**Vision smart car for teaching: product brief**

**Who and why**
- Regional education authorities buy by tender for colleges teaching robotics and machine vision.
- Students need a small wheeled robot that sees lines, colours and signs, and that they program themselves.
- 2,500 a year.

**Use**
- Indoors on hard floors, with 0.5 kg of added equipment.
- At least 0.8 m/s on the level until the battery is empty.
- Climbs a 10° ramp with full payload.
- Turns round inside a 400 mm circle.
- Resolves each driven wheel's travel to 0.5 mm.
- Runs for 2 hours at a mean 12 W, on a 12 V class supply.

**Camera**
- Lens at least 160 mm above the floor at every setting.
- Set by hand anywhere from 5° to 50° below level, and stays there.
- A hand pressing 25 N on its top, along its body, breaks nothing.

**Size and mass**
- Fits a storage box 260 × 170 × 250 mm inside, with the camera at any setting.
- At most 1.2 kg ready to run, without payload.

**Fits with**
- Colleges' stock of model-car wheels: 12 mm hexagon drive, M4 screw.
- USB cables with plugs up to 8.5 mm thick, connected without removing anything.

**Safety and upkeep**
- A stop button cuts the drive whatever the student's program does.
- Battery passes UN 38.3; its housing is self-extinguishing (UL 94 V-0).
- Teachers replace wheels, drives, boards and battery with hand tools, without soldering.

**Price**
- At most €180 per car at tender.

**Our shop and suppliers**
- In house: milling, printing in plastics, board assembly, turning, sheet work, routing. Suppliers: castings, extrusions, rubber, plating, mouldings, springs, heat treatment, gears, sintering, thermoforming and catalogue parts.

The designer's answer:

**1. What the brief asks in forces**

I take 1.05 kg for the car and 0.5 kg of payload.
- On the 10° ramp, weight asks 1.55 × 9.81 × sin 10° = 2.6 N. Rolling at 3% adds 0.5 N. Shared by two wheels of 32.5 mm radius, that is 0.05 N m each.
- Accelerating at 2 m/s² there adds 3.1 N, which makes 0.1 N m each.
- The hardest structural case is the 25 N hand. At full tilt most of it pushes the camera support backward.

**2. Two driven wheels and a castor**

A steered front axle needs a servo and linkage. With 111 mm between the axles and 40° of lock, the car would need a circle of almost 500 mm. Two wheels driven in opposite directions turn the car about the middle of their axle. The farthest point is then the tilted camera, 181 mm away. A bought swivel castor carries the nose, at less cost than one of our own.

**3. Fitting two drives into the width**

A stock round gearmotor with gearbox and encoder in line is about 65 mm long. Two need 130 mm, and wheels and couplers add 30.5 mm a side: 191 mm, against 170 allowed. I use a flat spur gearbox with a short 33 mm motor behind the axle. The gearbox faces stand 91 mm apart, and the deck is 153 mm wide. The price is a crowded middle: the two encoder sockets clear each other by about 2 mm.

**4. Ratio, cells and speed**

- Three meshes, 38:12, 38:12 and 36:12, give 30.08:1. From 11,000 rpm at 12 V the wheel turns at 366 rpm unloaded.
- Three lithium cells at 3 V each, nearly empty, still give 366 × 9/12 = 274 rpm, or 0.93 m/s on 65 mm tyres. Two cells would give only 0.77 m/s at their nominal 7.4 V.
- Three cells of 2.55 Ah hold 11.1 × 2.55 = 28 Wh, or 2.4 hours at 12 W.
- Each drive gives 0.1 N m rated and 0.44 N m stalled, which covers the ramp.

**5. Gears that survive a stalled wheel**

Stall puts 0.44 / 0.009 = 49 N on the output gear's teeth. With 2.7 mm of shared face, the contact pressure at the pitch point is about 950 MPa. Soft steel would pit, so the output gear is case-hardened and the double gears are hardened powder steel. The model names neither treatment yet. Module 0.5 keeps the last two shafts 12 mm apart. The 12-tooth pinions are shifted by +0.3 to avoid undercut. The stack is tight: at the ends of their play, the second double gear and the output gear can just touch.

The output shaft runs in two sintered bronze bushes. With the loaded car's 15 N acting both sideways and upward at one tyre, the 5 mm clip groove sees 15 × (32.5 + 14.4) / 12.3 = 57 MPa.

**6. Measuring travel at the motor**

A disc of 13 pole pairs on the wheel shaft would give 52 counts a turn, or 3.9 mm each. On the motor shaft it gives 1,564, or 0.13 mm. The trade-off is gear backlash, worth about 0.6 mm at the tyre on each reversal, and also in braking, when the wheels drive the gears.

Backlash differs from drive to drive, so each is measured, by a short program that we supply for the controller. With the wheel off, 180 mm locking pliers are clamped lightly on two flats of the coupler's hexagon, and their upper handle is pinched against the deck's underside 100 mm ahead of the axle. A spanner won't do: 0.05 mm of play at its jaws would add 2 × 0.05 / 6.9 × 32.5 = 0.47 mm at the tyre. The program turns the motor one way and then the other at a fifth of full voltage, counts between the two stops and stores the result. The drive's 0.09 N m pulls the handle with 0.9 N; if it gives by 0.3 mm there, that is 0.1 mm at the tyre. A sheet in the box tells teachers how to repeat this.

**7. One flat deck**

The deck is 4 mm acrylic, laser-cut. A moulded chassis needs a large tool, which the price aim argues against at 2,500 a year. Aluminium would conduct under open boards that students wire. Notches let the tyres stand inside the deck's outline. The deck tapers toward the nose.

If the whole mast moment of 2.2 N m reaches the narrowest section, 82 × 4 mm between the notches at the drive screws, it sees about 10 MPa, and at most three times that at a hole's edge; acrylic bears about 70.

**8. A mast for the camera**

A round stainless rod between two equal flanges needs no tool, and its height is set by sawing. At 60° of tilt the hand bends it with 1.9 N m at the lower hub's mouth: 90 MPa in 6 mm rod. A 4 mm rod would see about 300 MPa, more than annealed stainless bears. A flat at each end, under one screw of each hub, keeps the camera facing ahead.

**9. A tilt that stays put**

A ball joint would also let the camera roll and pan, so lines would no longer appear where the program expects them. I use a friction hinge: wave washers and a lock nut press a steel leaf against the shaft's collar. I set it to 0.1 to 0.15 N m. The camera's weight asks about 0.01.

The hand's line of push passes 0.7 mm from the hinge axis, so it adds only 0.018 N m. It acts to one side of the hinge, though:
- the 3.05 mm journal sees 25 × 15.2 / 2.79 = 136 MPa;
- the leaf's ear, 5.5 × 1.2 mm, is twisted to about 150 MPa, so the leaf is hardened.

Two teeth on the ear stop the tilt at level and at 60°.

**10. Power, boards and leads**

- Two stalled motors take 6 A. The fuse is 7 A, the battery's protection opens at 7.5 A, and the keyed plug bears 15 A.
- The stop button takes the enable voltage off both gate drivers, which no program can restore.
- The controller stands 11 mm above the deck. An 8.5 mm USB plug then passes 1.3 mm over the left tyre.
- Six-core motor leads run back between deck and motors, then up through a notch in the tail to side-entry sockets.
- The camera lead loops for the tilt, passes a grommet, runs down behind the mast and through the deck's front slot, and joins them.

**How the pieces are made**

- Deck and camera plate: laser-cut sheet. Motor brackets: laser-cut steel, bent and zinc-plated. Hinge leaf: cut, bent, hardened.
- Gear cases and covers: zinc die castings, with seats reamed in bushed jigs so that any cover fits any case.
- Double gears: moulded from steel powder. Motor pinions and output gears: turned and hobbed.
- Output shafts, couplers, mast, flanges and hinge shaft: turned from bar, with flats milled where needed.
- Rims, camera shell, button caps and battery halves: moulded ABS, the battery's in V-0 grade. Camera cover: glass-filled nylon.
- Tyres: moulded rubber over foam inserts.
- Boards: FR4, assembled in house.
- Bought: motors, castor, bushes, pins, cells, camera unit, screen, display, radio, connectors and fasteners.

**Assembly and service**

1. Build each gearmotor, screw on its bracket and lock the coupler to the shaft.
2. Bolt the lower mast flange and board pillars to the deck, then the castor, then the drives.
3. Fit the controller, display and radio; plug in the leads; measure each drive's backlash on a bench supply; screw on the wheels.
4. Stand the mast in its flange and add the finished camera head, tightening the screws on the flats first. Plug the lead into the camera.
5. Press the battery onto its hook-and-loop pads and connect it last.

A wheel comes off with one screw. A drive also needs the controller lifted, as it covers two of that drive's four deck screws.

**Check against the brief**

- Storage box: met. 233 × 153 × 223 mm, taking the worst tilt for each, against 260 × 170 × 250.
- Mass: 1.05 kg estimated against 1.2; to be weighed.
- Payload 0.5 kg, carried on the battery: met by calculation for the drives. The lid has no fixings for it, so it must be taped on.
- Speed: met by calculation at 3 V a cell: 0.93 m/s less 2% for rolling is 0.91, against 0.8. Gear drag is to be measured, and the protection board's cut-off, which the model doesn't give, must be set at 3 V a cell.
- Ramp: met, 0.05 N m against 0.1 rated.
- Turning: met, 362 mm circle against 400.
- Travel: met at 0.13 mm while driving in one direction. Across a reversal or in braking it is missed, unless the program corrects for the backlash. Before release, the encoder routine we supply must make both corrections, from the backlash measured on each drive, and pass a test on reversals and braking against 0.5 mm. Teachers repeat that measurement with locking pliers after replacing a drive or the controller. Still to be worked out is how the routine tells which side of the teeth bears when the car slows gently or runs down a ramp, as the motor's encoder can't see it. The model still lacks this routine, the measuring program and the teachers' sheet.
- Running time: 2.4 hours calculated against 2; to be tested. Supply: met, three cells give 11.1 V, which is 12 V class.
- Lens height: met, 185 mm at its lowest against 160. Tilt: met, level to 60° where 5° to 50° is asked. Holding: friction to be tested.
- Hand load: met by calculation at mast, journal and leaf for a push near the middle of the camera's top. At its far corner the journal sees 25 × 39.7 / 2.79 = 356 MPa, where cold-drawn bar yields at about 440, and the leaf's ear about 420 MPa in twist, which needs steel that yields above 420 / 0.577 = 728 MPa. The leaf's hardness must be specified for that; both are to be tested. The car itself tips sooner: with the camera level and the castor trailing, about 22 N straight down lifts the driven wheels, and at 60° about 3 N along the body tips it back if the wheels are blocked. This stays open: the castor must move about 4 mm forward and the tail needs a skid that reaches about 80 mm behind the axle, which just fits the storage box, or a fall must be shown to break nothing. A push on the camera's face against the level stop is to be tested.
- Wheel interface: met, the coupler has a 12 mm hexagon and an M4 thread. USB access: met, an 8.5 mm plug clears the tyre by 1.3 mm, and the camera's port is open at its side.
- Stop button: met by the circuit; to be tested.
- UN 38.3: to be tested. V-0 housing: the ABS is a V-0 grade, but its certificate must also cover the 1.8 mm wall and the seam's 0.9 mm tongue, which is still to be checked.
- Service with hand tools: met, with the controller off for a drive. An encoder board is soldered to its motor, so it is replaced with the whole drive; the protection board is sealed in the battery and is replaced with it.
- Price: not costed. The laser-cut deck, sawn mast and bought castor serve it. The 7075 camera plate weighs under 5 g, so a cheaper alloy would save only cents. The whole car must be costed against €180 before we tender.

design.py (build123d, millimetres) builds the pieces and their assembly, and ends with product, the parts list, where each made piece names the folder of its shop programs. Its other words: bodies: what moves as one, the first standing still; joins: how the copies of a body hold; joints: a tree, each at 0 in the pose drawn; stops: copies that meet at the end of a range; couples: gears, screws, belts and cables; rolls: how it runs on the floor; cables: drawn only; order: each copy with the way it comes from, and how far; show: about six seconds of the product at work; along: threaded on before the wire is fixed; yearly: how many are made in a year; spec: the ratings, loads, sizes and flows of such a product; drives: what moves each axis; tools: tool points with their payload; tolerances: datums, sizes and fits that matter, by piece. Part 1 of 3:

FILE: design.py
"""Vision smart car: two driven wheels, a castor, and a camera on a mast. +x is the car's left, -y is forward."""
from functools import cache
from math import acos, atan2, cos, degrees, hypot, pi, radians, sin, tan

from build123d import *


UP = (Align.CENTER, Align.CENTER, Align.MIN)
DOWN = (Align.CENTER, Align.CENTER, Align.MAX)
CUT = Mode.SUBTRACT
SIDES = (1, -1)  # left, right
DRAFT = 1
LEAD_IN = 0.3  # at the mouths of seats and the ends of shafts
M3_CLEAR, M2_CLEAR = 3.2, 2.2
WASHER_T, NUT_T = 0.5, 2.4  # ISO 7089 and ISO 4032, M3
PITCH, XH, PH = 2.54, 2.5, 2.0  # pin headers, JST XH and JST PH
LEAD_HOLE_D = {PITCH: 1, XH: 0.95, PH: 0.75}  # in the boards, by pitch
PIN_W, PIN_TAIL, PIN_FOOT = 0.5, 3.4, 2.5  # solder posts; the foot of one that lies on the board
PIN_SETBACK = {XH: 0.6, PH: 0.25}  # from a side-entry housing's back to its posts


def polar(radius, angle, centre=(0, 0)):
    return centre[0] + radius * cos(radians(angle)), centre[1] + radius * sin(radians(angle))


def heading(start, end):
    return degrees(atan2(end[1] - start[1], end[0] - start[0]))


def pins(poles, pitch, rows=1, apart=0):
    return [((k - (poles - 1) / 2) * pitch, (row - (rows - 1) / 2) * apart) for row in range(rows) for k in range(poles)]


def mirrored(points):
    return [(side * x, y) for side in SIDES for x, y in points]


# Wheels; a wheel's z points outward from its middle plane
TYRE_D, TYRE_W, TRACK = 65, 26, 126
AXLE_Z = TYRE_D / 2
SHOULDER_R, TREAD_PITCHES, GROOVE_W, GROOVE_DEPTH, RING_GROOVE_Z = 3.4, 24, 0.8, 0.8, 7.3
TYRE_ROOM_D, TYRE_ROOM_W, BEAD_D, INSERT_W = 60, 20.6, 49.8, 20
RIM_D, RIM_SEAT_D, RIM_BORE, RIM_W, RIM_FLANGE = 53, 50, 46, 26.4, 1.4
SPOKES, SPOKE_PHASE, SPOKE_W_RIM, SPOKE_W_HUB = 10, 12, 3.8, 2
HUB_FACE, HUB_FACE_D = 3, 10.4
HUB_D, HUB_FLOOR, HUB_END, HEX_AF, HEX_PLAY, HEX_LEAD_IN = 17, 1, -4, 12, 0.2, 0.5  # the model car's 12 mm hexagon
COUPLER_L, COUPLER_D, COUPLER_HEX_L, COUPLER_BORE_L, COUPLER_SCREW_Z = 14, 11.8, 6, 8, 3.8

# Deck
DECK_Z, DECK_T = 57.5, 4
DECK_TOP = DECK_Z + DECK_T
NOSE_Y, TAIL_Y, NOSE_HALF, DECK_HALF = -141, 52.5, 57.5, 76.5
NOTCH_X, NOTCH_Y, NOSE_R, TAIL_R, NOTCH_R = 47.5, 27, 16, 15, 3
PAIRED_HOLES = [(52, -131.5), (56.5, -120), (46.5, -122.5), (32, -125), (46.5, -99), (31, -115.5), (21.5, -123), (21.5, -114), (14, -130),
                (44, 33.5), (51.5, 31.5), (70.5, 31), (67.5, 43), (45, 44.5), (40.5, 48.5)]
SINGLE_HOLES = [(0, -131), (32, -133.5), (-41, -128), (-37.5, -136.5), (-24, -137)]
SENSOR_SLOT_AT, SENSOR_SLOT_L = (-33.5, -132.5), 6
FRONT_SLOT_Y, FRONT_SLOT = -81, (36, 12)
LEAD_NOTCH_X, LEAD_NOTCH_W, LEAD_NOTCH_DEPTH = 5, 48, 8  # the motor and camera leads turn under the deck here, behind the controller

# Gearmotor; its z points outward along the axle from the cover's face, its x toward the motor
GEARBOX_X = 45.5
MODULE, PRESSURE_ANGLE, SHIFT, BACKLASH = 0.5, 20, 0.3, 0.06
PINION_TEETH, WHEEL_TEETH, OUTPUT_TEETH = 12, 38, 36
STAGE, LAST_STAGE = MODULE * (PINION_TEETH + WHEEL_TEETH) / 2, MODULE * (PINION_TEETH + OUTPUT_TEETH) / 2
MOTOR_AT = (32, 0)
SECOND_AT = polar(LAST_STAGE, 22)
FIRST_AT = polar(STAGE, heading(SECOND_AT, MOTOR_AT) - degrees(acos(hypot(MOTOR_AT[0] - SECOND_AT[0], SECOND_AT[1]) / 2 / STAGE)), SECOND_AT)
CASE_NOSE, CASE_HALF, CASE_NOSE_R, CASE_WALL, CASE_DEPTH, CASE_FLOOR, COVER_T, CAST_R = 12, 16.5, 9, 1.5, 13.5, 2, 3, 0.4
CASE_SCREWS, CASE_SINK_D = [(0, 13), (0, -13), (45, 0)], 4.5
FACE_SCREWS = mirrored([(7, 11), (7, -11)])
GEAR_PIN_D, GEAR_PIN_L, GEAR_BORE, GEAR_FACE, GEAR_L, PINION_L = 2, 12, 2.05, 2.2, 5.2, 3
END_PLAY, GEAR_PLAY, TIGHT_BORE = 0.1, 0.2, 1.98  # at each end of a turned shaft; between castings; the reamed seat of a 2 mm pin or shaft
FIRST_Z, SECOND_Z, PINION_Z, OUTPUT_GEAR_Z, OUTPUT_GEAR_FACE = -11.1, -8.4, -11.2, -5.9, 2.8
SEAT_POSITION = 0.05  # the zone in which each pin's and bush's seat lies, in case and cover alike
OUTER_BUSH, INNER_BUSH = (6, 10, 6, 14, 2), (3, 6, 4, 9, 1.5)  # bore, outside (sold oversize for an H7 seat), length, flange and its thickness
BOSS_D, BOSS_H, BUSH_LEAD_IN = 14.6, OUTER_BUSH[2] - OUTER_BUSH[4] - COVER_T, 0.5  # each bush is pressed in until its flange seats
INNER_SEAT_Z = INNER_BUSH[2] - INNER_BUSH[4] - CASE_DEPTH
SHAFT_D, SHAFT_END, SHAFT_FLAT, SHAFT_FLAT_L, SEAT_D, RUNNING_FIT, PRESS_FIT = 6, 12, 5.4, 7, 4.5, 0.04, 0.01
CLIP_GROOVE_D, CLIP_GROOVE_W, CLIP_T, CLIP_Z = 5, 0.75, 0.7, BOSS_H + OUTER_BUSH[4] + END_PLAY  # DIN 6799 5
MOTOR_D, MOTOR_L, MOTOR_BOSS_D, MOTOR_SHAFT_D, MOTOR_TAB_R = 33, 22.5, 8, 2, 12  # 520 can
MOTOR_TABS = [(0, side * MOTOR_TAB_R) for side in SIDES]
MOTOR_SCREWS = [polar(8.5, heading(MOTOR_AT, FIRST_AT) + turn, MOTOR_AT) for turn in (90, -90)]
ENCODER_D, ENCODER_T, ENCODER_GAP, ENCODER_TAB, ENCODER_HOLE, ENCODER_SOCKET_X, TAB_HOLE = 31, 1.2, 1.5, (17, 22), 4, -8.4, 2.2
MAGNET_D, MAGNET_T, MAGNET_GAP, SHAFT_PROUD = 14, 3, 1.5, 0.5  # the disc's face over the board, and the motor's shaft beyond the disc
HALL_H = 1.2  # the latches' SOT-23 cases, as soldered
ENCODER_Z = -CASE_DEPTH - MOTOR_L - ENCODER_GAP
MAGNET_Z = ENCODER_Z - ENCODER_T - MAGNET_GAP - MAGNET_T
ROTOR_END = MAGNET_Z - SHAFT_PROUD

# Motor bracket, in the gearmotor's frame with y up
BRACKET_T, BRACKET_R, BRACKET_HALF, BRACKET_TOE_HALF, BRACKET_DROP = 2, 2, 21, 12, 15.5
BRACKET_RISE, BRACKET_WAIST, FOOT_GAP, FOOT_L = DECK_Z - AXLE_Z, 17.5, 22, 21
FOOT_HOLES, CLINCH_HOLE = mirrored([(16, 9), (16, 16.5)]), 4.2  # along the car, and inward from the gearmotor's face
DRIVE_BOLTS = mirrored([(GEARBOX_X - inward, along) for along, inward in FOOT_HOLES])

# Castor
CASTOR_Y, CASTOR_H, CASTOR_TRAIL, CASTOR_WHEEL_D, CASTOR_WHEEL_W = -111, 32.5, 15.5, 25, 13
CASTOR_PLATE, CASTOR_HOLES, CASTOR_SHEET, FORK_TOP, FORK_W, CASTOR_AXLE_D = (38, 32), (30, 24), 1, 27.5, 17, 4
CASTOR_BOLTS = mirrored([(CASTOR_HOLES[0] / 2, CASTOR_Y + side * CASTOR_HOLES[1] / 2) for side in SIDES])

# Mast and camera plate
MAST_Y, MAST_D, MAST_L, MAST_CHAMFER = -115, 6, 106, 0.5
MAST_FLAT, MAST_FLAT_L = 5.5, 10.5  # inside each hub, under its first screw, so that the camera looks straight ahead
FLANGE_D, FLANGE_T, FLANGE_HUB_D, FLANGE_H, FLANGE_BORE, FLANGE_PCD, FLANGE_SCREW_Z = 22, 2, 10, 11.5, 6.1, 16, 8
FLANGE_HOLE_ANGLES, FLANGE_SCREW_ANGLES, HEAD_TURN = (45, 135, 225, 315), (0, 180), -45
FOOT_BOLTS = [polar(FLANGE_PCD / 2, angle, (0, MAST_Y)) for angle in FLANGE_HOLE_ANGLES]
HEAD_BOLTS = [polar(FLANGE_PCD / 2, angle + HEAD_TURN, (0, MAST_Y)) for angle in FLANGE_HOLE_ANGLES]
PLATE_Z, PLATE_T, PLATE_HALF, PLATE_FRONT, PLATE_BACK = DECK_TOP + MAST_L, 1.5, 22, -134, -111
PLATE_TOP = PLATE_Z + PLATE_T
PLATE_LOBE = [(12, PLATE_BACK), (-2, -97), (-13.5, -97), (-13.5, PLATE_BACK)]  # over the flange and round the grommet
LEAD_AT, LEAD_SLOT_W, CAMERA_LEAD_D = (-8.5, -102.2), 3.3, 3  # the camera lead slips sideways into the plate's grommet hole

# Tilt hinge
TILT, TILT_MAX = 17, 60
TAIL_W, TAIL_T, TAIL_X, COLLAR_X, COLLAR_T, JOURNAL_D, HINGE_END = 7, 2, -22, -7, 1.3, 3.05, 4
HINGE_Y, HINGE_Z = PLATE_FRONT + TAIL_W / 2, PLATE_TOP + TAIL_T / 2
TAIL_BOLTS = [(-18.8, HINGE_Y), (-11.5, HINGE_Y)]
PLATE_NOTCH_X, PLATE_NOTCH_BACK = 9.5, HINGE_Y + 3.7
LEAF_X, LEAF_W, LEAF_T, LEAF_R, LEAF_TOP, LEAF_FOOT, LEAF_HOLES_Y = 1.5, 7.4, 1.2, 1.8, 19, -8.8, (5, 15)
HINGE_DROP, HINGE_SETBACK = 6.8, 4.6  # the axis below and behind the camera's lower front edge
EAR_X, EAR_R, EAR_TOOTH = COLLAR_X + COLLAR_T + WASHER_T, 3.5, 4.6  # its two teeth meet the plate
TOOTH_TIP, TOOTH_HEEL, TOOTH_ROOT_R = 1.5, 4.2, 0.4  # the lower tooth: its depth at the tip, and where its back leaves the ear
JOURNAL_END = EAR_X + LEAF_T + 1.5 * WASHER_T

# Camera; its origin is the middle of the lower front edge, y is up and z forward
CAMERA_W, CAMERA_H, CAMERA_T, CAMERA_R, CAMERA_WALL, COVER_GAP, CAMERA_DRAFT = 66, 45, 15, 2, 1.5, 0.15, 0.6
CAMERA_X = 1  # the camera's middle, off the car's
MOUNT_HOLES = [(LEAF_X - CAMERA_X, y) for y in LEAF_HOLES_Y]
CAMERA_SCREWS, CAMERA_SINK_D = [(x, y) for x in (-18, 28) for y in (5.5, 39.5)], 4.7
SPARE_HOLES, SPARE_D = [(-27, 39.5), (-27, 5.5), (-18, 21.5), (9, 21.5)], 3
LENS_AT, LENS_HOLE = (9, 31), 8.4
COVER_NOTCHES, NOTCH_TOP = [(-14.5, -4.5), (5, 24.5)], 8.1
GATE_X, GATE_W, GATE_T, GATE_POCKET, GATE_MARGIN = 0, 3, 1, 0.4, 1  # the cover's gate, and the pocket for its stub in the shell's wall, behind the hinge leaf
BUTTONS_X, BUTTON_Z, BUTTON_D, BUTTON_BRIM_D, LAMP_HOLE_X = (13.5, 20.5), -5.3, 5, 6.2, 5.5
KEY_Y, KEY_REACH, KEY_TRAVEL, BUTTON_BRIM_T, BUTTON_PLAY = 40.3, 2.1, 0.2, 0.7, 0.3  # each cap lies on its key, and has play above and below
BUTTON_Y = KEY_Y + KEY_REACH + BUTTON_BRIM_T
USB_Y, USB_PORT, CARD_Y, CARD_PORT, CARD_BEVEL = 13.3, (9.4, 3.7), 26.1, (11.6, 1.2), 0.7  # the card's port at its neck
PORT_WALL = 1.1  # thin, so that the card socket's mouth stands right behind its port
CARD, CARD_SOCKET, CARD_OFFSET = (15, 11, 0.8), (15.95, 13.85, 1.68), 0.42  # microSD in a Hirose DM3AT, which it enters off the middle
CARD_OUT, CARD_PUSH = 9.72, 0.8  # the latched card's end from the socket's origin; a push of this much throws it out by 4
VISION_Z, VISION_T, VISION_BOX = -7, 1, (-29.5, 2, 31.6, 42.3)  # the board's face; left, bottom, right, top
USB_Z, CARD_Z, USB_X, CARD_X, CARD_MOUTH = VISION_Z + 1.6, VISION_Z + 1.05, 28.8, 22.95, 8.12
SERIAL_AT, GPIO_AT = (13.5, 5.6), (-9.5, 4.8)
LINK_AT, SENSOR_SOCKET_AT, SCREEN_SOCKET_AT = (-25.5, 16), (-5, 31), (-25, 29)
SCREEN_X, SCREEN_DEPTH, SCREEN_SLOT_X, SCREEN_SLOT = -19, 2.2, -16, (9, 1.5)  # the screen's tail passes the board by this slot
PROCESSOR_AT, FLOOR_WINDOW = (3, 22.5), (-17, 9, 17, 36)  # the module on the board's back, and the shell's opening for it and the tail
INSERT_M2, INSERT_M3, INSERT_BOSS_D = (3, 3), (4, 4), 6.6  # inserts: outside and length

# Battery; its origin is the middle of its underside
BATTERY_Y, BATTERY_L, BATTERY_W, BATTERY_H, BATTERY_R, BATTERY_EDGE = -51, 94, 62, 24, 4, 1.5
BATTERY_WALL, TONGUE_H, RIB_T, RIB_H, RIBS_X = 1.8, 1.2, 1.1, 7.5, (-8, 12, 32)
CELL_D, CELL_BAY, CELL_L, CELL_BUTTON, CELL_PITCH, CELL_X, STRIP_T, STRIP_W, TAB_L = 18.4, 18.8, 65, 1.2, 19, -21, 0.2, 6, 12.5  # 18650 cells
GUARD_X, GUARD_Z, GUARD_SIZE, GUARD_T, GUARD_HOLES, GUARD_HOLE_D = -33, 7, (18, 52), 1.2, [(0, 22), (0, -22)], 2.4
GUARD_PADS = {"B+": (6, -23), "B2": (6.5, -9.3), "TH+": (6.5, -1.5), "TH-": (6.5, 1.5), "B1": (6.5, 9.3), "B-": (6, 23), "P+": (-3, -2.5), "P-": (-3, 2.5)}
GROMMET_D, POWER_LEAD_D, PAD_X, PAD_SIZE, PAD_T = 5.5, 3.5, 27, (25, 40), 1.5

# Controller; parts stand by the middle of their pins
CONTROLLER_Y, CONTROLLER_SIZE, CONTROLLER_T, CONTROLLER_R = 14, (94, 52), 1.6, 3
PILLAR_L, PILLAR_STUD = 11, 10
CONTROLLER_HOLES = [(42, -21), (-42, -7), (34, 22), (-29, 22)]
CONTROLLER_BOLTS = [(x, CONTROLLER_Y + y) for x, y in CONTROLLER_HOLES]
TERMINAL_AT, SWITCH_AT, STOP_AT, BUZZER_AT, HEADER_AT = (42.7, 18), (42.5, 4.5), (-36.5, 18), (-29, 5.5), (-32.2, -4.4)
DISPLAY_AT, RADIO_AT, SPARE_AT, TRIMMER_AT, USB_AT = (7, -14.5), (-20.4, 18), (-24.1, 18), (42.5, -4.6), (41.5, -10)
KEYS_AT, CANS_AT, PORT_AT = [(40, -14.5), (32, -15.5), (-18, -2)], [(30.5, 14), (17, 11.3), (20, -3.5)], (-40, 2.5)
SOCKET_ROW_Y, MOTOR_SOCKET_X, CAMERA_SOCKET_AT = 19.4, 9.3, (24.1, 20.7)  # on top, open to the rear
INLET_AT, INLET_REACH, INLET_HOLE, INLET_LEGS, INLET_LEG_HOLE = (-34.5, -18), 13.1, 1.9, [(-10, 5.5), (-10, -5.5)], 1  # AMASS XT30PW-M
TERMINAL_PINS, SWITCH_PINS, STOP_PINS, BUZZER_PINS, INLET_PINS = pins(2, 5), pins(3, PITCH), pins(3, 2, 2, 5), pins(2, 4), pins(1, 0, 2, 5)
XT30_W, XT30_H, XT30_WALL, XT30_DEPTH, XT30_PIN_D, XT30_GRIP = 10.2, 5.2, 0.7, 6, 2, 8  # the XT30 battery connector
SOCKET_H, HEADER_BAR, STOP_SIZE, STOP_H = 8.5, 2.5, 7, 6.5


# ---------------------------------------------------------------- chassis

def deck_sketch():
    left = [(NOSE_HALF, NOSE_Y), (DECK_HALF, -NOTCH_Y), (NOTCH_X, -NOTCH_Y), (NOTCH_X, NOTCH_Y), (DECK_HALF, NOTCH_Y), (DECK_HALF, TAIL_Y)]
    with BuildSketch() as deck:
        Polygon(*left, *[(-x, y) for x, y in reversed(left)], align=None)
        fillet(deck.vertices().filter_by_position(Axis.Y, -NOTCH_Y, NOTCH_Y), NOTCH_R)
        fillet(deck.vertices().group_by(Axis.Y)[0], NOSE_R)
        fillet(deck.vertices().group_by(Axis.Y)[-1], TAIL_R)
        with Locations(*mirrored(PAIRED_HOLES), *SINGLE_HOLES, *CASTOR_BOLTS, *FOOT_BOLTS, *DRIVE_BOLTS, *CONTROLLER_BOLTS):
            Circle(M3_CLEAR / 2, mode=CUT)
        with Locations(SENSOR_SLOT_AT):
            SlotOverall(SENSOR_SLOT_L, M3_CLEAR, rotation=90, mode=CUT)
        with Locations((0, FRONT_SLOT_Y)):
            SlotOverall(*FRONT_SLOT, mode=CUT)
        with Locations((LEAD_NOTCH_X, TAIL_Y)):
            RectangleRounded(LEAD_NOTCH_W, 2 * LEAD_NOTCH_DEPTH, NOTCH_R, mode=CUT)
    return deck.sketch


def make_deck():
    with BuildPart() as deck:
        extrude(deck_sketch(), DECK_T)
    return deck.part


def make_motor_bracket():
    outer = BRACKET_R + BRACKET_T
    with BuildPart() as bracket:
        with BuildSketch(Plane.YZ) as section:
            Polygon((-BRACKET_DROP, 0), (BRACKET_RISE - BRACKET_T, 0), (BRACKET_RISE - BRACKET_T, -FOOT_L), (BRACKET_RISE, -FOOT_L),
                    (BRACKET_RISE, BRACKET_T), (-BRACKET_DROP, BRACKET_T), align=None)
            fillet(section.vertices().sort_by_distance((BRACKET_RISE, BRACKET_T, 0))[0], outer)
            fillet(section.vertices().sort_by_distance((BRACKET_RISE - BRACKET_T, 0, 0))[0], BRACKET_R)
        extrude(amount=BRACKET_HALF, both=True)
        extrude(bracket_sketch(BRACKET_RISE + 1), FOOT_L, both=True, mode=Mode.INTERSECT)
        with BuildSketch(Plane.XZ.offset(-BRACKET_RISE)):
            with Locations(*[(along, -inward) for along, inward in FOOT_HOLES]):
                Circle(CLINCH_HOLE / 2)
        extrude(amount=BRACKET_T, mode=CUT)
    return bracket.part


def bracket_sketch(top):
    """The bracket's face, with its two legs running up to top."""
    half = [(BRACKET_TOE_HALF, -BRACKET_DROP), (BRACKET_TOE_HALF, 0), (BRACKET_HALF, BRACKET_WAIST), (BRACKET_HALF, top), (FOOT_GAP / 2, top), (FOOT_GAP / 2, BRACKET_WAIST)]
    with BuildSketch() as face:
        Polygon(*half, *[(-x, y) for x, y in reversed(half)], align=None)
        fillet(face.vertices().group_by(Axis.Y)[2], 2)
        fillet(face.vertices().filter_by_position(Axis.Y, -BRACKET_DROP, 0), 4)
        Circle(BOSS_D / 2 + CAST_R + 0.05, mode=CUT)
        with Locations(*FACE_SCREWS):
            Circle(M3_CLEAR / 2, mode=CUT)
    return face.sketch


# ---------------------------------------------------------------- gearmotor

@cache
def gear_sketch(teeth, shift):
    """Involute teeth, the first on +x."""
    pitch_r, angle = MODULE * teeth / 2, radians(PRESSURE_ANGLE)
    base_r, tip_r, root_r = pitch_r * cos(angle), pitch_r + MODULE * (1 + shift), pitch_r - MODULE * (1.25 - shift)
    thickness = MODULE * (pi / 2 + 2 * shift * tan(angle)) - BACKLASH

    def half_angle(r):
        roll = acos(min(base_r / r, 1))
        return degrees(thickness / (2 * pitch_r) + tan(angle) - angle - tan(roll) + roll)

    radii = (root_r, (root_r + tip_r) / 2, tip_r)
    with BuildSketch() as gear:
        with BuildLine():
            for middle in (360 * k / teeth for k in range(teeth)):
                rising, falling = ([polar(r, middle + side * half_angle(r)) for r in radii] for side in (-1, 1))
                ThreePointArc(*rising)
                Line(rising[-1], falling[-1])
                ThreePointArc(*falling[::-1])
                Line(falling[0], polar(root_r, middle + 360 / teeth - half_angle(root_r)))
        make_face()
    return gear.sketch


def meshing(at, turn, teeth, mate_at, mate_teeth):
    """The turn at which the mate's gaps face this gear's teeth."""
    way = heading(at, mate_at)
    return way + 180 + 180 / mate_teeth + (way - turn) * teeth / mate_teeth


def led_in_bore(d, lead_in=LEAD_IN):
    """A through bore with a lead-in, at the locations in force."""
    return CounterSinkHole(d / 2, d / 2 + lead_in, counter_sink_angle=90)


def make_pinion():
    """Pressed on until the anvil meets the motor shaft's end, flush with its face."""
    with BuildPart() as pinion:
        extrude(gear_sketch(PINION_TEETH, SHIFT), PINION_L)
        with Locations(Rot(180, 0, 0)):
            led_in_bore(TIGHT_BORE)
    return pinion.part


def make_stage_wheel():
    """Wheel and pinion in one; its greased bore runs on a hardened pin with 0.04 to 0.06 of play."""
    with BuildPart() as wheel:
        extrude(gear_sketch(WHEEL_TEETH, -SHIFT), GEAR_FACE)
        extrude(gear_sketch(PINION_TEETH, SHIFT), GEAR_L)
        with Locations(Rot(180, 0, 0)):
            led_in_bore(GEAR_BORE)
    return wheel.part


def make_output_gear():
    with BuildPart() as gear:
        extrude(gear_sketch(OUTPUT_TEETH, -SHIFT), OUTPUT_GEAR_FACE)
        with Locations((0, 0, OUTPUT_GEAR_FACE)):
            led_in_bore(SEAT_D)
    return gear.part


def case_sketch(inset=0):
    half, nose = CASE_HALF - inset, CASE_NOSE - inset
    with BuildSketch() as outline:
        with BuildLine():
            FilletPolyline((MOTOR_AT[0], half), (-nose, half), (-nose, -half), (MOTOR_AT[0], -half), radius=CASE_NOSE_R - inset)
            ThreePointArc((MOTOR_AT[0], -half), (MOTOR_AT[0] + half, 0), (MOTOR_AT[0], half))
        make_face()
    return outline.sketch


def cone(at, d, start, end, draft=DRAFT):
    """A boss that is d across at start and narrows toward end."""
    tip = d / 2 - abs(end - start) * tan(radians(draft))
    return Solid.make_cone(d / 2, tip, abs(end - start), Plane((*at, start), z_dir=(0, 0, end - start)))


def gear_case_casting():
    floor = CASE_FLOOR - CASE_DEPTH
    with BuildPart() as case:
        extrude(Pos(0, 0, -COVER_T) * case_sketch(), CASE_DEPTH - COVER_T, dir=(0, 0, -1), taper=DRAFT)
        extrude(Pos(0, 0, -COVER_T) * case_sketch(CASE_WALL), -floor - COVER_T, dir=(0, 0, -1), taper=2 * DRAFT, mode=CUT)
        fillet(case.edges().filter_by_position(Axis.Z, floor - 0.1, floor + 0.1), CAST_R)
        add([cone(at, 5.6, floor, -COVER_T, 2 * DRAFT) for at in CASE_SCREWS])
        add(cone(FIRST_AT, 4.6, floor, FIRST_Z - GEAR_PLAY))
        add(cone(SECOND_AT, 4.6, floor, SECOND_Z - GEAR_PLAY, 2 * DRAFT))
        add(cone((0, 0), INNER_BUSH[3] + 1, floor, INNER_SEAT_Z, 2 * DRAFT))
    return case.part


def make_gear_case():
    """The pins are pressed in until they meet the anvil under the case."""
    with BuildPart() as case:
        add(gear_case_casting())
        with Locations((0, 0, INNER_SEAT_Z)):
            led_in_bore(INNER_BUSH[1], BUSH_LEAD_IN)
        with Locations((*FIRST_AT, FIRST_Z - GEAR_PLAY), (*SECOND_AT, SECOND_Z - GEAR_PLAY)):
            led_in_bore(TIGHT_BORE)
        with Locations(Location((*MOTOR_AT, -CASE_DEPTH), (180, 0, 0))):
            led_in_bore(MOTOR_BOSS_D + 0.1)
        with Locations(*MOTOR_SCREWS):
            Hole(2.7 / 2)
        with Locations(*[(*at, -COVER_T) for at in CASE_SCREWS]):
            Hole(2 / 2, 7.5)  # M2
    return case.part


def gear_cover_casting():
    with BuildPart() as cover:
        extrude(Pos(0, 0, -COVER_T) * case_sketch(), COVER_T, dir=(0, 0, 1), taper=DRAFT)
        add(cone((0, 0), BOSS_D, 0, BOSS_H))
        fillet(cover.edges().filter_by_position(Axis.Z, -0.1, 0.1).sort_by_distance((0, 0, 0))[0], CAST_R)
        add(cone(FIRST_AT, 5, -COVER_T, FIRST_Z + GEAR_L + GEAR_PLAY, 2 * DRAFT))
    return cover.part


def make_gear_cover():
    with BuildPart() as cover:
        add(gear_cover_casting())
        with Locations((0, 0, BOSS_H)):
            led_in_bore(OUTER_BUSH[1], BUSH_LEAD_IN)
        with Locations(*[Location((*at, z + GEAR_L + GEAR_PLAY), (180, 0, 0)) for at, z in ((FIRST_AT, FIRST_Z), (SECOND_AT, SECOND_Z))]):
            led_in_bore(GEAR_BORE)
        with Locations(*FACE_SCREWS):
            Hole(3 / 2)  # M3
        with Locations(*CASE_SCREWS):
            CounterSinkHole(M2_CLEAR / 2, CASE_SINK_D / 2, counter_sink_angle=90)
    return cover.part


def turned(points):
    """A solid of revolution about z, from (radius, z) points."""
    with BuildPart() as part:
        with BuildSketch(Plane.XZ):
            Polygon(*points, align=None)
        revolve(axis=Axis.Z)
    return part.part


def output_shaft_profile():
    journal, knurl, spigot = (SHAFT_D - RUNNING_FIT) / 2, (SEAT_D + PRESS_FIT) / 2, (INNER_BUSH[0] - RUNNING_FIT) / 2
    shoulder = OUTPUT_GEAR_Z + OUTPUT_GEAR_FACE
    return [(spigot - LEAD_IN, -CASE_DEPTH), (spigot, LEAD_IN - CASE_DEPTH), (spigot, OUTPUT_GEAR_Z), (knurl - LEAD_IN, OUTPUT_GEAR_Z), (knurl, OUTPUT_GEAR_Z + LEAD_IN),
            (knurl, shoulder), (journal, shoulder), (journal, SHAFT_END - 0.4), (journal - 0.4, SHAFT_END)]


def make_output_shaft():
    """The gear's seat is knurled."""
    with BuildPart() as shaft:
        add(turned([(0, -CASE_DEPTH), *output_shaft_profile(), (0, SHAFT_END)]))
        with BuildSketch(Plane.XY.offset(CLIP_Z)):
            Circle(SHAFT_D)
            Circle(CLIP_GROOVE_D / 2, mode=CUT)
        extrude(amount=CLIP_GROOVE_W, mode=CUT)
        with Locations((0, SHAFT_FLAT - SHAFT_D / 2, SHAFT_END)):
            Box(SHAFT_D, SHAFT_D, SHAFT_FLAT_L, align=(Align.CENTER, Align.MIN, Align.MAX), mode=CUT)
    return shaft.part


def make_motor_can():
    """The 520 motor's can, magnets, bushes and tabs; its face is z = 0."""
    with BuildPart() as can:
        Cylinder(MOTOR_D / 2, MOTOR_L, align=DOWN)
        fillet(can.edges().filter_by(GeomType.CIRCLE), 0.8)
        with Locations((0, 0, -3)):
            Cylinder(MOTOR_D / 2 - 1, MOTOR_L - 5, align=DOWN, mode=CUT)
        with BuildSketch(Plane.XY.offset(-4)):
            Circle(MOTOR_D / 2 - 0.5)
            Circle(11.9, mode=CUT)
            Rectangle(MOTOR_D, 8, mode=CUT)
        extrude(amount=-12)
        Cylinder(MOTOR_BOSS_D / 2, CASE_FLOOR, align=UP)
        with Locations((0, 0, -MOTOR_L)):
            Cylinder(MOTOR_BOSS_D / 2, ENCODER_GAP, align=DOWN)
            with Locations(*MOTOR_TABS):
                Box(2, 0.5, ENCODER_GAP + ENCODER_T + 1, align=DOWN)
        Hole(GEAR_BORE / 2)
        with Locations(*[(x - MOTOR_AT[0], y) for x, y in MOTOR_SCREWS]):
            Hole(2.5 / 2, 3)  # M2.5
    return can.part


def make_motor_rotor():
    """The pinion is pressed on flush with its shaft's end; the magnet is pressed on until it meets a forked gauge that lies on the encoder board."""
    with BuildPart() as rotor:
        with Locations((0, 0, ROTOR_END + CASE_DEPTH)):
            Cylinder(MOTOR_SHAFT_D / 2, PINION_Z + PINION_L - ROTOR_END, align=UP)
        chamfer(rotor.edges().filter_by(GeomType.CIRCLE), LEAD_IN)
        with BuildSketch(Plane.XY.offset(-5)):  # three poles
            Circle(11.5)
            with PolarLocations(9, 3):
                Rectangle(8, 2, mode=CUT)
        extrude(amount=-10)
        with Locations((0, 0, -3 - END_PLAY)):
            Cylinder(3, MOTOR_L - 5 - 2 * END_PLAY, align=DOWN)  # thrust collar and commutator
    return rotor.part


def make_encoder_board():
    return bare_board(encoder_sketch(), ENCODER_T, MOTOR_TABS, TAB_HOLE)


def encoder_sketch():
    with BuildSketch() as outline:
        Circle(ENCODER_D / 2)
        RectangleRounded(*ENCODER_TAB, 1, align=(Align.MAX, Align.CENTER))
        fillet([v for v in outline.vertices() if v.X < -1 and abs(hypot(v.X, v.Y) - ENCODER_D / 2) < 0.01], 1)
        Circle(ENCODER_HOLE / 2, mode=CUT)
    return outline.sketch


# ---------------------------------------------------------------- wheels

def make_coupler():
    with BuildPart() as coupler:
        with BuildSketch():
            RegularPolygon(HEX_AF / 2, 6, major_radius=False)
        extrude(amount=COUPLER_L)
        add(turned([(0, 0), *coupler_profile(), (0, COUPLER_L)]), mode=Mode.INTERSECT)
        add(turned([(0, 0), (SHAFT_D / 2 + 0.3, 0), (SHAFT_D / 2, 0.3), (SHAFT_D / 2, COUPLER_BORE_L), (4 / 2, COUPLER_BORE_L), (4 / 2, COUPLER_L), (0, COUPLER_L)]), mode=CUT)  # bore and M4
        with Locations(Location((0, 0, COUPLER_SCREW_Z), (-90, 0, 0))):
            Cylinder(3 / 2, COUPLER_D, align=UP, mode=CUT)  # M3
    return coupler.part


def coupler_profile():
    corner, neck = HEX_AF / 2 + 1, COUPLER_L - COUPLER_HEX_L
    return [(COUPLER_D / 2 - 0.4, 0), (COUPLER_D / 2, 0.4), (COUPLER_D / 2, neck), (corner, neck), (corner, COUPLER_L - 0.7), (HEX_AF / 2 - 0.2, COUPLER_L)]


SPOKE_FRONT = [(HUB_FACE_D / 2, HUB_FACE), (12.5, 9.8), (RIM_BORE / 2 + 0.5, RIM_W / 2 - 0.3)]
SPOKE_BACK = [(HUB_D / 2 - 1, 0.5), (14, 5.3), (RIM_BORE / 2 + 0.5, 8)]


def make_rim():
    face, seat, lean = RIM_W / 2, RIM_W / 2 - RIM_FLANGE, tan(radians(DRAFT))
    ledge = SPOKE_BACK[-1][1]
    with BuildPart() as spokes:
        with BuildSketch(Plane.XZ):
            with BuildLine():
                ThreePointArc(*SPOKE_FRONT)
                Line(SPOKE_FRONT[-1], SPOKE_BACK[-1])
                ThreePointArc(*SPOKE_BACK[::-1])
                Polyline(SPOKE_BACK[0], (HUB_FACE_D / 2, SPOKE_BACK[0][1]), SPOKE_FRONT[0])
            make_face()
        revolve(axis=Axis.Z)
        with BuildSketch(Plane.XY.offset(face)):
            with PolarLocations(0, SPOKES):
                Polygon((4, -SPOKE_W_HUB / 2), (RIM_SEAT_D / 2, -SPOKE_W_RIM / 2), (RIM_SEAT_D / 2, SPOKE_W_RIM / 2), (4, SPOKE_W_HUB / 2), align=None)
        extrude(amount=-face, taper=-DRAFT, mode=Mode.INTERSECT)
    with BuildPart() as rim:
        add(turned([(RIM_BORE / 2 + 0.3, face), (RIM_D / 2, face), (RIM_D / 2, seat), (RIM_SEAT_D / 2, seat), (RIM_SEAT_D / 2, -seat), (RIM_D / 2, -seat),
                    (RIM_D / 2, -face), (RIM_BORE / 2 + 0.1, -face), (RIM_BORE / 2 - 0.3, ledge - 0.05)]))
        add(turned([(0, HUB_FACE), (HUB_FACE_D / 2 + 1, HUB_FACE), (HUB_D / 2, HUB_FLOOR + 0.5), (HUB_D / 2 - lean * (HUB_FLOOR - HUB_END), HUB_END), (0, HUB_END)]))
        add(spokes.part)
        with BuildSketch(Plane.XY.offset(HUB_FLOOR)):
            RegularPolygon((HEX_AF + HEX_PLAY) / 2, 6, major_radius=False)
        extrude(amount=HUB_END - HUB_FLOOR, taper=-DRAFT / 2, mode=CUT)
        with BuildSketch(Plane.XY.offset(HUB_END)):
            RegularPolygon((HEX_AF + HEX_PLAY) / 2 + HEX_LEAD_IN, 6, major_radius=False)
        extrude(amount=HEX_LEAD_IN, taper=45, mode=CUT)
        Hole(4.3 / 2)
    return rim.part


def tread_sketch():
    """One pitch of the maze tread: x round the tyre, y across it."""
    step, hook, edge = pi * TYRE_D / TREAD_PITCHES / 5, RING_GROOVE_Z + 1.6, TYRE_W / 2
    runs = [((step, hook), (step, edge)), ((-step, hook), (-step, edge)), ((-step, hook), (step, hook)),
            ((-step - 0.6, 5.4), (step + 0.4, 5.4)), ((step + 0.4, 0.8), (step + 0.4, 5.4)), ((-step - 0.6, 3), (0, 3)), ((0, 0), (0, 3))]
    with BuildSketch() as tread:
        for (x0, y0), (x1, y1) in runs:
            with Locations(*[(side * (x0 + x1) / 2, side * (y0 + y1) / 2) for side in SIDES]):
                Rectangle(x1 - x0 + GROOVE_W, y1 - y0 + GROOVE_W)
    return tread.sketch


def tread_grooves(pattern):
    """Grooves of even depth over the crown, which run out down the shoulders."""
    crown, side = TYRE_D / 2, TYRE_W / 2
    half = [(crown - GROOVE_DEPTH, side - 2.6), (crown - 3, side - 0.5), (crown - 3, side + 1), (crown + 1, side + 1)]
    with BuildPart() as grooves:
        extrude(Plane((crown + 1, 0, 0), x_dir=(0, 1, 0), z_dir=(1, 0, 0)) * pattern, -5)
        with BuildSketch(Plane.XZ):
            Polygon(*half, *[(r, -z) for r, z in reversed(half)], align=None)
        extrude(amount=5, both=True, mode=Mode.INTERSECT)
    return grooves.part


def make_tyre():
    crown, side, seat, lip = TYRE_D / 2, TYRE_W / 2, RIM_W / 2 - RIM_FLANGE, RIM_D / 2 + 0.1
    half = [(TYRE_ROOM_D / 2, TYRE_ROOM_W / 2), (BEAD_D / 2, TYRE_ROOM_W / 2), (BEAD_D / 2, seat), (lip, seat), (lip, side), (crown, side)]
    with BuildSketch() as cross:
        Rectangle(GROOVE_W, TYRE_W + 1)
    grooves = [tread_grooves(tread_sketch()), Rot(0, 0, 180 / TREAD_PITCHES) * tread_grooves(cross.sketch)]
    with BuildPart() as tyre:
        with BuildSketch(Plane.XZ) as section:
            Polygon(*half, *[(r, -z) for r, z in reversed(half)], align=None)
            fillet(section.vertices().group_by(Axis.X)[-1], SHOULDER_R)
            with Locations(*[(crown, side * RING_GROOVE_Z) for side in SIDES]):
                Rectangle(2 * (GROOVE_DEPTH + 0.3), GROOVE_W, mode=CUT)
        revolve(axis=Axis.Z)
        with PolarLocations(0, TREAD_PITCHES, 90 / TREAD_PITCHES):
            add(grooves, mode=CUT)
    return tyre.part


def make_tyre_insert():
    with BuildPart() as insert:
        Cylinder(TYRE_ROOM_D / 2, INSERT_W)
        Hole(RIM_SEAT_D / 2)
    return insert.part


# ---------------------------------------------------------------- castor; z = 0 is the floor, the wheel lies toward -y

def make_castor_plate():
    under = CASTOR_H - CASTOR_SHEET
    with BuildPart() as plate:
        with BuildSketch(Plane.XY.offset(under)):
            RectangleRounded(*CASTOR_PLATE, 4)
            with GridLocations(CASTOR_PLATE[0] + 77, 1, 2, 1):
                Circle(40, mode=CUT)
            with GridLocations(1, CASTOR_PLATE[1] + 117, 1, 2):
                Circle(60, mode=CUT)
            with GridLocations(*CASTOR_HOLES, 2, 2):
                Circle(3.4 / 2, mode=CUT)
            Circle(12.5, mode=CUT)
        extrude(amount=CASTOR_SHEET)
        race = [(13, 0), (12, 0), (10.8, -1.3), (9.2, -1.3), (8.2, -0.5), (6.4, -0.5), (5.2, -2.2), (2, -2.2)]
        add(turned([(r, CASTOR_H + z) for r, z in race] + [(r, under + z) for r, z in race[::-1]]))
        rivet_foot = FORK_TOP - CASTOR_SHEET - END_PLAY
        add(turned([(0, under), (3, under), (4.2, under - 1.2), (2.5, under - 1.2), (2.5, rivet_foot), (4.5, rivet_foot), (4.5, rivet_foot - 1), (0, rivet_foot - 1)]))
    return plate.part


def make_castor_fork():
    axle, back = (-CASTOR_TRAIL, CASTOR_WHEEL_D / 2), 11
    with BuildPart() as fork:
        for inset, mode in ((0, Mode.ADD), (CASTOR_SHEET, CUT)):
            with BuildSketch(Plane.XY.offset(FORK_TOP - inset)):
                with BuildLine():
                    leg, r = FORK_W / 2 - inset, back - inset
                    Polyline(polar(r, -15), (leg, -12), (leg, -25), (-leg, -25), (-leg, -12), polar(r, 195))
                    ThreePointArc(polar(r, 195), (0, r), polar(r, -15))
                make_face()
            extrude(amount=-FORK_TOP, mode=mode)
        with BuildSketch(Plane.YZ):
            with BuildLine():
                Polyline(polar(4.5, -50, axle), (6, FORK_TOP - 3), (back + 1, FORK_TOP - 2.5), (back + 1, FORK_TOP), (axle[0] - 1.5, FORK_TOP), polar(4.5, 170, axle))
                ThreePointArc(polar(4.5, 170, axle), polar(4.5, 240, axle), polar(4.5, -50, axle))
            make_face()
        extrude(amount=FORK_W, both=True, mode=Mode.INTERSECT)
        add(turned([(9, FORK_TOP), (10.5, FORK_TOP), (10, FORK_TOP + 1.5), (9, FORK_TOP + 1.5)]))  # lower race
        with Locations((0, 0, FORK_TOP + 1.65)):
            with PolarLocations(7.1, 12):
                Sphere(1.75)
        Hole(2.55)
        with Locations(Location((0, *axle), (0, 90, 0))):
            add(turned([(0, -10), (2, -10), (3.3, -9.3), (3.3, -FORK_W / 2), (CASTOR_AXLE_D / 2, -FORK_W / 2), (CASTOR_AXLE_D / 2, FORK_W / 2),
                        (3.3, FORK_W / 2), (3.3, 9.3), (2.4, 10), (1.4, 10), (1, 8.8), (0, 8.8)]))  # peened axle
    return fork.part


def make_castor_wheel():
    with BuildPart() as wheel:
        Cylinder(CASTOR_WHEEL_D / 2, CASTOR_WHEEL_W)
        fillet(wheel.edges().filter_by(GeomType.CIRCLE), 1.8)
        Cylinder(4, FORK_W - 2 * CASTOR_SHEET - 0.4)
        Hole(CASTOR_AXLE_D / 2 + 0.1)
    return wheel.part


# ---------------------------------------------------------------- mast and hinge

def make_mast():
    with BuildPart() as mast:
        Cylinder(MAST_D / 2, MAST_L, align=UP)
        chamfer(mast.edges().filter_by(GeomType.CIRCLE), MAST_CHAMFER)
        with Locations(Pos(0, 0, 0), Location((0, 0, MAST_L - MAST_FLAT_L), (0, 0, HEAD_TURN))):
            with Locations((MAST_FLAT - MAST_D / 2, 0)):
                Box(MAST_D, MAST_D, MAST_FLAT_L, align=(Align.MIN, Align.CENTER, Align.MIN), mode=CUT)
    return mast.part


def flange_profile():
    hub, disc = FLANGE_HUB_D / 2, FLANGE_D / 2
    return [(disc, 0), (disc, FLANGE_T - 0.3), (disc - 0.3, FLANGE_T), (hub, FLANGE_T), (hub, FLANGE_H - 0.3), (hub - 0.3, FLANGE_H)]


def make_mast_flange():
    bore = FLANGE_BORE / 2
    with BuildPart() as flange:
        add(turned([(bore, 0), *flange_profile(), (bore + 0.3, FLANGE_H), (bore, FLANGE_H - 0.3)]))
        with Locations(*[polar(FLANGE_PCD / 2, angle) for angle in FLANGE_HOLE_ANGLES]):
            Hole(M3_CLEAR / 2)
        with Locations(*[Location((0, 0, FLANGE_SCREW_Z), (0, 0, angle)) * Rot(0, 90, 0) for angle in FLANGE_SCREW_ANGLES]):
            Cylinder(3 / 2, FLANGE_HUB_D, align=UP, mode=CUT)  # M3
    return flange.part


def camera_plate_sketch():
    with BuildSketch() as plate:
        Polygon((-PLATE_HALF, PLATE_FRONT), (COLLAR_X, PLATE_FRONT), (COLLAR_X, PLATE_NOTCH_BACK), (PLATE_NOTCH_X, PLATE_NOTCH_BACK), (PLATE_NOTCH_X, PLATE_FRONT),
                (PLATE_HALF, PLATE_FRONT), (PLATE_HALF, PLATE_BACK), *PLATE_LOBE, (-PLATE_HALF, PLATE_BACK), align=None)
        front, _, back, _ = plate.vertices().group_by(Axis.Y)
        fillet(front + back, 0.8)
        fillet(plate.vertices().group_by(Axis.Y)[-1], 5)
        with Locations(*HEAD_BOLTS, *TAIL_BOLTS):
            Circle(M3_CLEAR / 2, mode=CUT)
        with Locations(LEAD_AT):
            Circle(GROMMET_D / 2, mode=CUT)
            Rectangle(2 * GROMMET_D, LEAD_SLOT_W, rotation=135, align=(Align.MIN, Align.CENTER), mode=CUT)
    return plate.sketch


def make_camera_plate():
    with BuildPart() as plate:
        extrude(camera_plate_sketch(), PLATE_T)
    return plate.part


def make_plate_grommet():
    bore, waist, lip = CAMERA_LEAD_D / 2, GROMMET_D / 2, 3.75
    return turned([(bore, -1), (lip, -1), (lip, 0), (waist, 0), (waist, PLATE_T), (lip, PLATE_T), (lip, PLATE_T + 1), (bore, PLATE_T + 1)])


def hinge_shaft_profile():
    collar = COLLAR_X + COLLAR_T
    return [(TAIL_W / 2, TAIL_X), (TAIL_W / 2, collar), (JOURNAL_D / 2, collar), (JOURNAL_D / 2, JOURNAL_END), (3 / 2, JOURNAL_END + 0.2), (3 / 2, HINGE_END - 0.4), (1.1, HINGE_END)]


def make_hinge_shaft():
    """Its z is the car's x, and the tail's flats face along x."""
    with BuildPart() as shaft:
        add(turned([(0, TAIL_X), *hinge_shaft_profile(), (0, HINGE_END)]))
        with Locations(*[(side * (TAIL_T + TAIL_W) / 2, 0, TAIL_X) for side in SIDES]):
            Box(TAIL_W, TAIL_W, COLLAR_X - TAIL_X, align=UP, mode=CUT)
        with Locations(*[Location((0, 0, x), (0, 90, 0)) for x, _ in TAIL_BOLTS]):
            Hole(M3_CLEAR / 2)
    return shaft.part


def ear_sketch():
    """The leaf's ear about the hinge axis, x rearward and y up. One tooth lands on the plate at level, the other under it at full tilt."""
    root, top, under = LEAF_R - HINGE_SETBACK, -TAIL_T / 2, -TAIL_T / 2 - PLATE_T
    swung = [polar(hypot(x, under), heading((0, 0), (x, under)) - TILT_MAX) for x in (EAR_TOOTH, (EAR_R ** 2 - under ** 2) ** 0.5)]
    upper = ((EAR_R ** 2 - top ** 2) ** 0.5, top)
    with BuildSketch() as ear:
        with BuildLine():
            Polyline(upper, (EAR_TOOTH, top), (EAR_TOOTH, 0.6), (1.7, EAR_R), (root, EAR_R), (root, -TOOTH_HEEL), polar(TOOTH_TIP, -90 - TILT_MAX, swung[0]), *swung)
            RadiusArc(swung[1], upper, -EAR_R)
        make_face()
        fillet(ear.vertices().sort_by_distance((*swung[1], 0))[0], TOOTH_ROOT_R)
    return ear.sketch


def leaf_sketch():
    """The leaf's face in the camera's frame, up to the ear's bend."""
    with BuildSketch() as leaf:
        with Locations((LEAF_X, LEAF_FOOT)):
            Rectangle(LEAF_W, LEAF_TOP - LEAF_FOOT, align=(Align.CENTER, Align.MIN))
        fillet(leaf.vertices().group_by(Axis.Y)[-1], 1)
        with Locations(*[(LEAF_X, y) for y in LEAF_HOLES_Y]):
            Circle(M3_CLEAR / 2, mode=CUT)
    return leaf.sketch


def make_hinge_leaf():
    bend = EAR_X + LEAF_T + LEAF_R
    ear = Plane((EAR_X, -HINGE_DROP, -HINGE_SETBACK), x_dir=(0, 0, -1), z_dir=(1, 0, 0))
    with BuildPart() as leaf:
        extrude(leaf_sketch(), LEAF_T, dir=(0, 0, 1))
        with BuildSketch(Plane.XZ.offset(-LEAF_FOOT)):
            with Locations((bend, -LEAF_R)):
                Circle(LEAF_R + LEAF_T)
                Circle(LEAF_R, mode=CUT)
                Rectangle(5, 5, align=(Align.MAX, Align.MIN), mode=Mode.INTERSECT)
        extrude(amount=LEAF_FOOT + HINGE_DROP - EAR_R)
        extrude(ear * ear_sketch(), LEAF_T, dir=(1, 0, 0))
        with Locations(ear):
            Cylinder(M3_CLEAR / 2, LEAF_T, align=UP, mode=CUT)
    return leaf.part


# ---------------------------------------------------------------- camera

def block(x0, y0, x1, y1, start, end, draft=0, radius=0):
    """A rectangle at height start that narrows by draft on its way to end."""
    with BuildPart() as part:
        with BuildSketch(Plane.XY.offset(start)):
            with Locations(((x0 + x1) / 2, (y0 + y1) / 2)):
                RectangleRounded(x1 - x0, y1 - y0, radius) if radius else Rectangle(x1 - x0, y1 - y0)
        extrude(amount=end - start, taper=draft)
    return part.part


def camera_block(inset, start, end, left=None, radius=None, right_inset=None):
    return block(inset - CAMERA_W / 2 if left is None else left, inset, CAMERA_W / 2 - (right_inset or inset), CAMERA_H - inset, start, end, CAMERA_DRAFT,
                 radius or max(CAMERA_R - inset, 0.6))


def shell_ports():
    """The openings that side cores form: those in the right wall, and those in the top."""
    inside = Plane.YZ.offset(CAMERA_W / 2 - PORT_WALL - 0.4)
    with BuildPart() as side:
        with BuildSketch(inside):
            with Locations((USB_Y, USB_Z)):
                SlotOverall(*USB_PORT)
            with Locations((CARD_Y, CARD_Z)):
                SlotOverall(*CARD_PORT)
        extrude(amount=25, taper=-DRAFT)
        with BuildSketch(Plane.YZ.offset(CAMERA_W / 2)) as mouth:  # the bevel leads the card in, and lets a fingernail follow it
            with Locations((CARD_Y, CARD_Z)):
                SlotOverall(*[size + 2 * CARD_BEVEL for size in CARD_PORT])
        extrude(amount=-CARD_BEVEL - 0.1, taper=45)
        extrude(mouth.sketch, 24, taper=-DRAFT)
    with BuildPart() as top:
        with BuildSketch(Plane.XZ.offset(CAMERA_WALL + 0.4 - CAMERA_H)):
            with Locations(*[(x, BUTTON_Z) for x in BUTTONS_X]):
                Circle(BUTTON_D / 2 + 0.15)
            with Locations((LAMP_HOLE_X, VISION_Z + 0.6)):
                Circle(0.6)
        extrude(amount=-25, taper=-DRAFT)
    return side.part, top.part

def camera_room():
    """The shell's inside, down to the floor behind the screen."""
    floor, seat = SCREEN_DEPTH + CAMERA_WALL - CAMERA_T, VISION_Z - VISION_T
    with BuildPart() as room:
        add(camera_block(CAMERA_WALL, 0, floor, right_inset=PORT_WALL))
        add(block(CAMERA_WALL + 0.3 - CAMERA_W / 2, CAMERA_WALL + 0.3, SCREEN_X - CAMERA_WALL, CAMERA_H - CAMERA_WALL - 0.3, floor, CAMERA_WALL - CAMERA_T, DRAFT, 0.6))
        half = GATE_W / 2 + GATE_MARGIN
        add(block(GATE_X - half, CAMERA_WALL - GATE_POCKET, GATE_X + half, 2 * CAMERA_WALL, 0, -GATE_T - GATE_MARGIN, CAMERA_DRAFT, GATE_POCKET))
        for at in CAMERA_SCREWS:
            add(cone(at, 6.4, CAMERA_WALL - CAMERA_T, seat), mode=CUT)
        for x, y in CAMERA_SCREWS:  # pads that tie the bosses to the walls
            low, high = (0, y) if y < CAMERA_H / 2 else (y, CAMERA_H)
            add(block(x - 2, low, x + 2 if x < 0 else CAMERA_W / 2, high, CAMERA_WALL - CAMERA_T, seat - 0.4, DRAFT), mode=CUT)
        add([cone(at, INSERT_M2[0], seat, seat - INSERT_M2[1] - 0.6, 0.5) for at in CAMERA_SCREWS])
    return room.part


def make_camera_shell():
    floor = SCREEN_DEPTH - CAMERA_T
    with BuildPart() as shell:
        add(camera_block(0, 0, -CAMERA_T))
        fillet(shell.faces().sort_by(Axis.Z)[0].edges(), 0.6)
        add(camera_room(), mode=CUT)
        add(camera_block(CAMERA_WALL, -CAMERA_T, floor, SCREEN_X), mode=CUT)
        add(block(*FLOOR_WINDOW, floor, floor + CAMERA_WALL, DRAFT, 1), mode=CUT)
        add(block(LINK_AT[0] - 3.5, LINK_AT[1] - 5.5, LINK_AT[0] + 4, LINK_AT[1] + 5.5, -CAMERA_T, CAMERA_WALL - CAMERA_T, DRAFT, 0.5), mode=CUT)
        add(shell_ports(), mode=CUT)
    return shell.part


def insert_seats():
    return [cone(at, INSERT_M3[0], 0, -INSERT_M3[1] - 0.5, 0.6) for at in MOUNT_HOLES]


def make_camera_cover():
    with BuildPart() as cover:
        add(camera_block(CAMERA_WALL + COVER_GAP, 0, -CAMERA_WALL, right_inset=PORT_WALL + COVER_GAP))
        add([cone(at, 4.8, -CAMERA_WALL, VISION_Z) for at in CAMERA_SCREWS])
        add([cone(at, INSERT_BOSS_D, -CAMERA_WALL, -INSERT_M3[1] - 0.5) for at in MOUNT_HOLES])
        (x, low), (_, high) = MOUNT_HOLES
        add(block(x - 0.5, low, x + 0.5, high, -CAMERA_WALL, -INSERT_M3[1], DRAFT))  # web between the hinge's bosses
        with BuildSketch():
            with Locations(LENS_AT):
                Circle(LENS_HOLE / 2)
            with Locations(*SPARE_HOLES):
                Circle(SPARE_D / 2)
            for left, right in COVER_NOTCHES:
                with Locations((left, 0)):
                    Rectangle(right - left, NOTCH_TOP, align=Align.MIN)
        extrude(amount=-CAMERA_WALL, mode=CUT)
        with Locations(*CAMERA_SCREWS):
            CounterSinkHole(M2_CLEAR / 2, CAMERA_SINK_D / 2, CAMERA_WALL, counter_sink_angle=90)
        add([cone(at, M2_CLEAR, -CAMERA_WALL, VISION_Z, -DRAFT) for at in CAMERA_SCREWS], mode=CUT)
        add(insert_seats(), mode=CUT)
    return cover.part


def make_button_cap():
    with BuildPart() as cap:
        Cylinder(BUTTON_BRIM_D / 2, BUTTON_BRIM_T, align=DOWN)
        Cylinder(BUTTON_D / 2, BUTTON_PLAY + CAMERA_WALL + 0.7, align=UP)
        fillet(cap.edges().group_by(Axis.Z)[-1], 0.5)
    return cap.part


def vision_sketch():
    left, bottom, right, top = VISION_BOX
    with BuildSketch() as outline:
        with Locations((left, bottom)):
            RectangleRounded(right - left, top - bottom, 1, align=Align.MIN)
        with Locations((sum(BUTTONS_X) / 2, KEY_Y + KEY_REACH - KEY_TRAVEL - BUTTON_PLAY)):  # room for the caps' brims
            RectangleRounded(BUTTONS_X[1] - BUTTONS_X[0] + BUTTON_BRIM_D + 2, 3, 1, align=(Align.CENTER, Align.MIN), mode=CUT)
        with Locations((SCREEN_SLOT_X, SCREEN_SOCKET_AT[1])):
            SlotOverall(*SCREEN_SLOT, rotation=90, mode=CUT)
    return outline.sketch


def bare_board(outline, thickness, holes, d, parts=()):
    """parts: place, turn, pins and hole size of each part whose leads pass through."""
    with BuildPart() as board:
        extrude(outline, thickness)
        with Locations(*holes):
            Hole(d / 2)
        for at, turn, leads, hole in parts:
            with Locations(*[Location(at, turn) * Pos(*lead) for lead in leads]):
                Hole(hole / 2)
    return board.part


def row_of(at, turn, poles, pitch):
    return at, turn, pins(poles, pitch), LEAD_HOLE_D[pitch]


def tails(leads, width=PIN_W, top=0.5):
    """The solder pins under a part, from inside its body down through the board."""
    return [Solid.make_box(width, width, PIN_TAIL + top, Plane((x - width / 2, y - width / 2, -PIN_TAIL))) for x, y in leads]


def make_vision_board():
    return bare_board(vision_sketch(), VISION_T, CAMERA_SCREWS, M2_CLEAR, [row_of(SERIAL_AT, 0, 4, XH), row_of(LINK_AT, 90, 4, PH), (GPIO_AT, 0, pins(4, PH, 2, PH), 0.8)])


def make_camera_unit():
    with BuildPart() as unit:
        Box(8.5, 8.5, 3, align=UP)
        Cylinder(3.5, 6.2, align=UP)
        chamfer(unit.edges().group_by(Axis.Z)[-1], 0.4)
        with Locations((0, 0, 5.6)):
            Cylinder(2, 1, align=UP, mode=CUT)
    return unit.part


def make_lens():
    with BuildPart() as lens:
        Cylinder(2, 0.6, align=UP)
        fillet(lens.edges().group_by(Axis.Z)[-1], 0.4)
    return lens.part


def make_screen():
    with BuildPart() as screen:
        add(camera_block(CAMERA_WALL + 0.2, -CAMERA_T + 0.1, SCREEN_DEPTH - CAMERA_T, SCREEN_X + 0.2, 1))
    return screen.part


def make_usb_c_socket():
    """USB Type-C receptacle, 8.94 x 3.2 outside; the mouth faces +x."""
    with BuildPart() as socket:
        with BuildSketch(Plane.YZ):
            with Locations((0, 1.6)):
                SlotOverall(8.94, 3.2)
        extrude(amount=3.7, both=True)
        with BuildSketch(Plane.YZ.offset(3.7)):
            with Locations((0, 1.6)):
                SlotOverall(8.34, 2.56)
                Rectangle(6.7, 0.7, mode=CUT)
        extrude(amount=-6.2, mode=CUT)
    return socket.part


def make_card_socket():
    """Push-push; the mouth faces +x, and the latch and its spring lie inside."""
    with BuildPart() as socket:
        with Locations((CARD_MOUTH, 0)):
            Box(*CARD_SOCKET, align=(Align.MAX, Align.CENTER, Align.MIN))
        with Locations((CARD_OUT - CARD[0] - CARD_PUSH, -CARD_OFFSET, CARD_Z - VISION_Z)):
            Box(*CARD, align=(Align.MIN, Align.CENTER, Align.CENTER), mode=CUT)
    return socket.part


def make_memory_card():
    with BuildPart() as card:
        Box(*CARD, align=(Align.MAX, Align.CENTER, Align.CENTER))
    return card.part


def make_side_key():
    with BuildPart() as key:
        Box(3.5, 2.9, 1.5, align=UP)
        add(block(-0.9, -KEY_TRAVEL, 0.9, 2, 0.25, 1.25), mode=CUT)
    return key.part


def make_key_plunger():
    with BuildPart() as plunger:
        add(block(-0.85, 0, 0.85, KEY_REACH, 0.3, 1.2))
    return plunger.part


# ---------------------------------------------------------------- battery inside

def battery_block(inset, start, end, draft=DRAFT):
    return block(inset - BATTERY_L / 2, inset - BATTERY_W / 2, BATTERY_L / 2 - inset, BATTERY_W / 2 - inset, start, end, draft, BATTERY_R - inset)
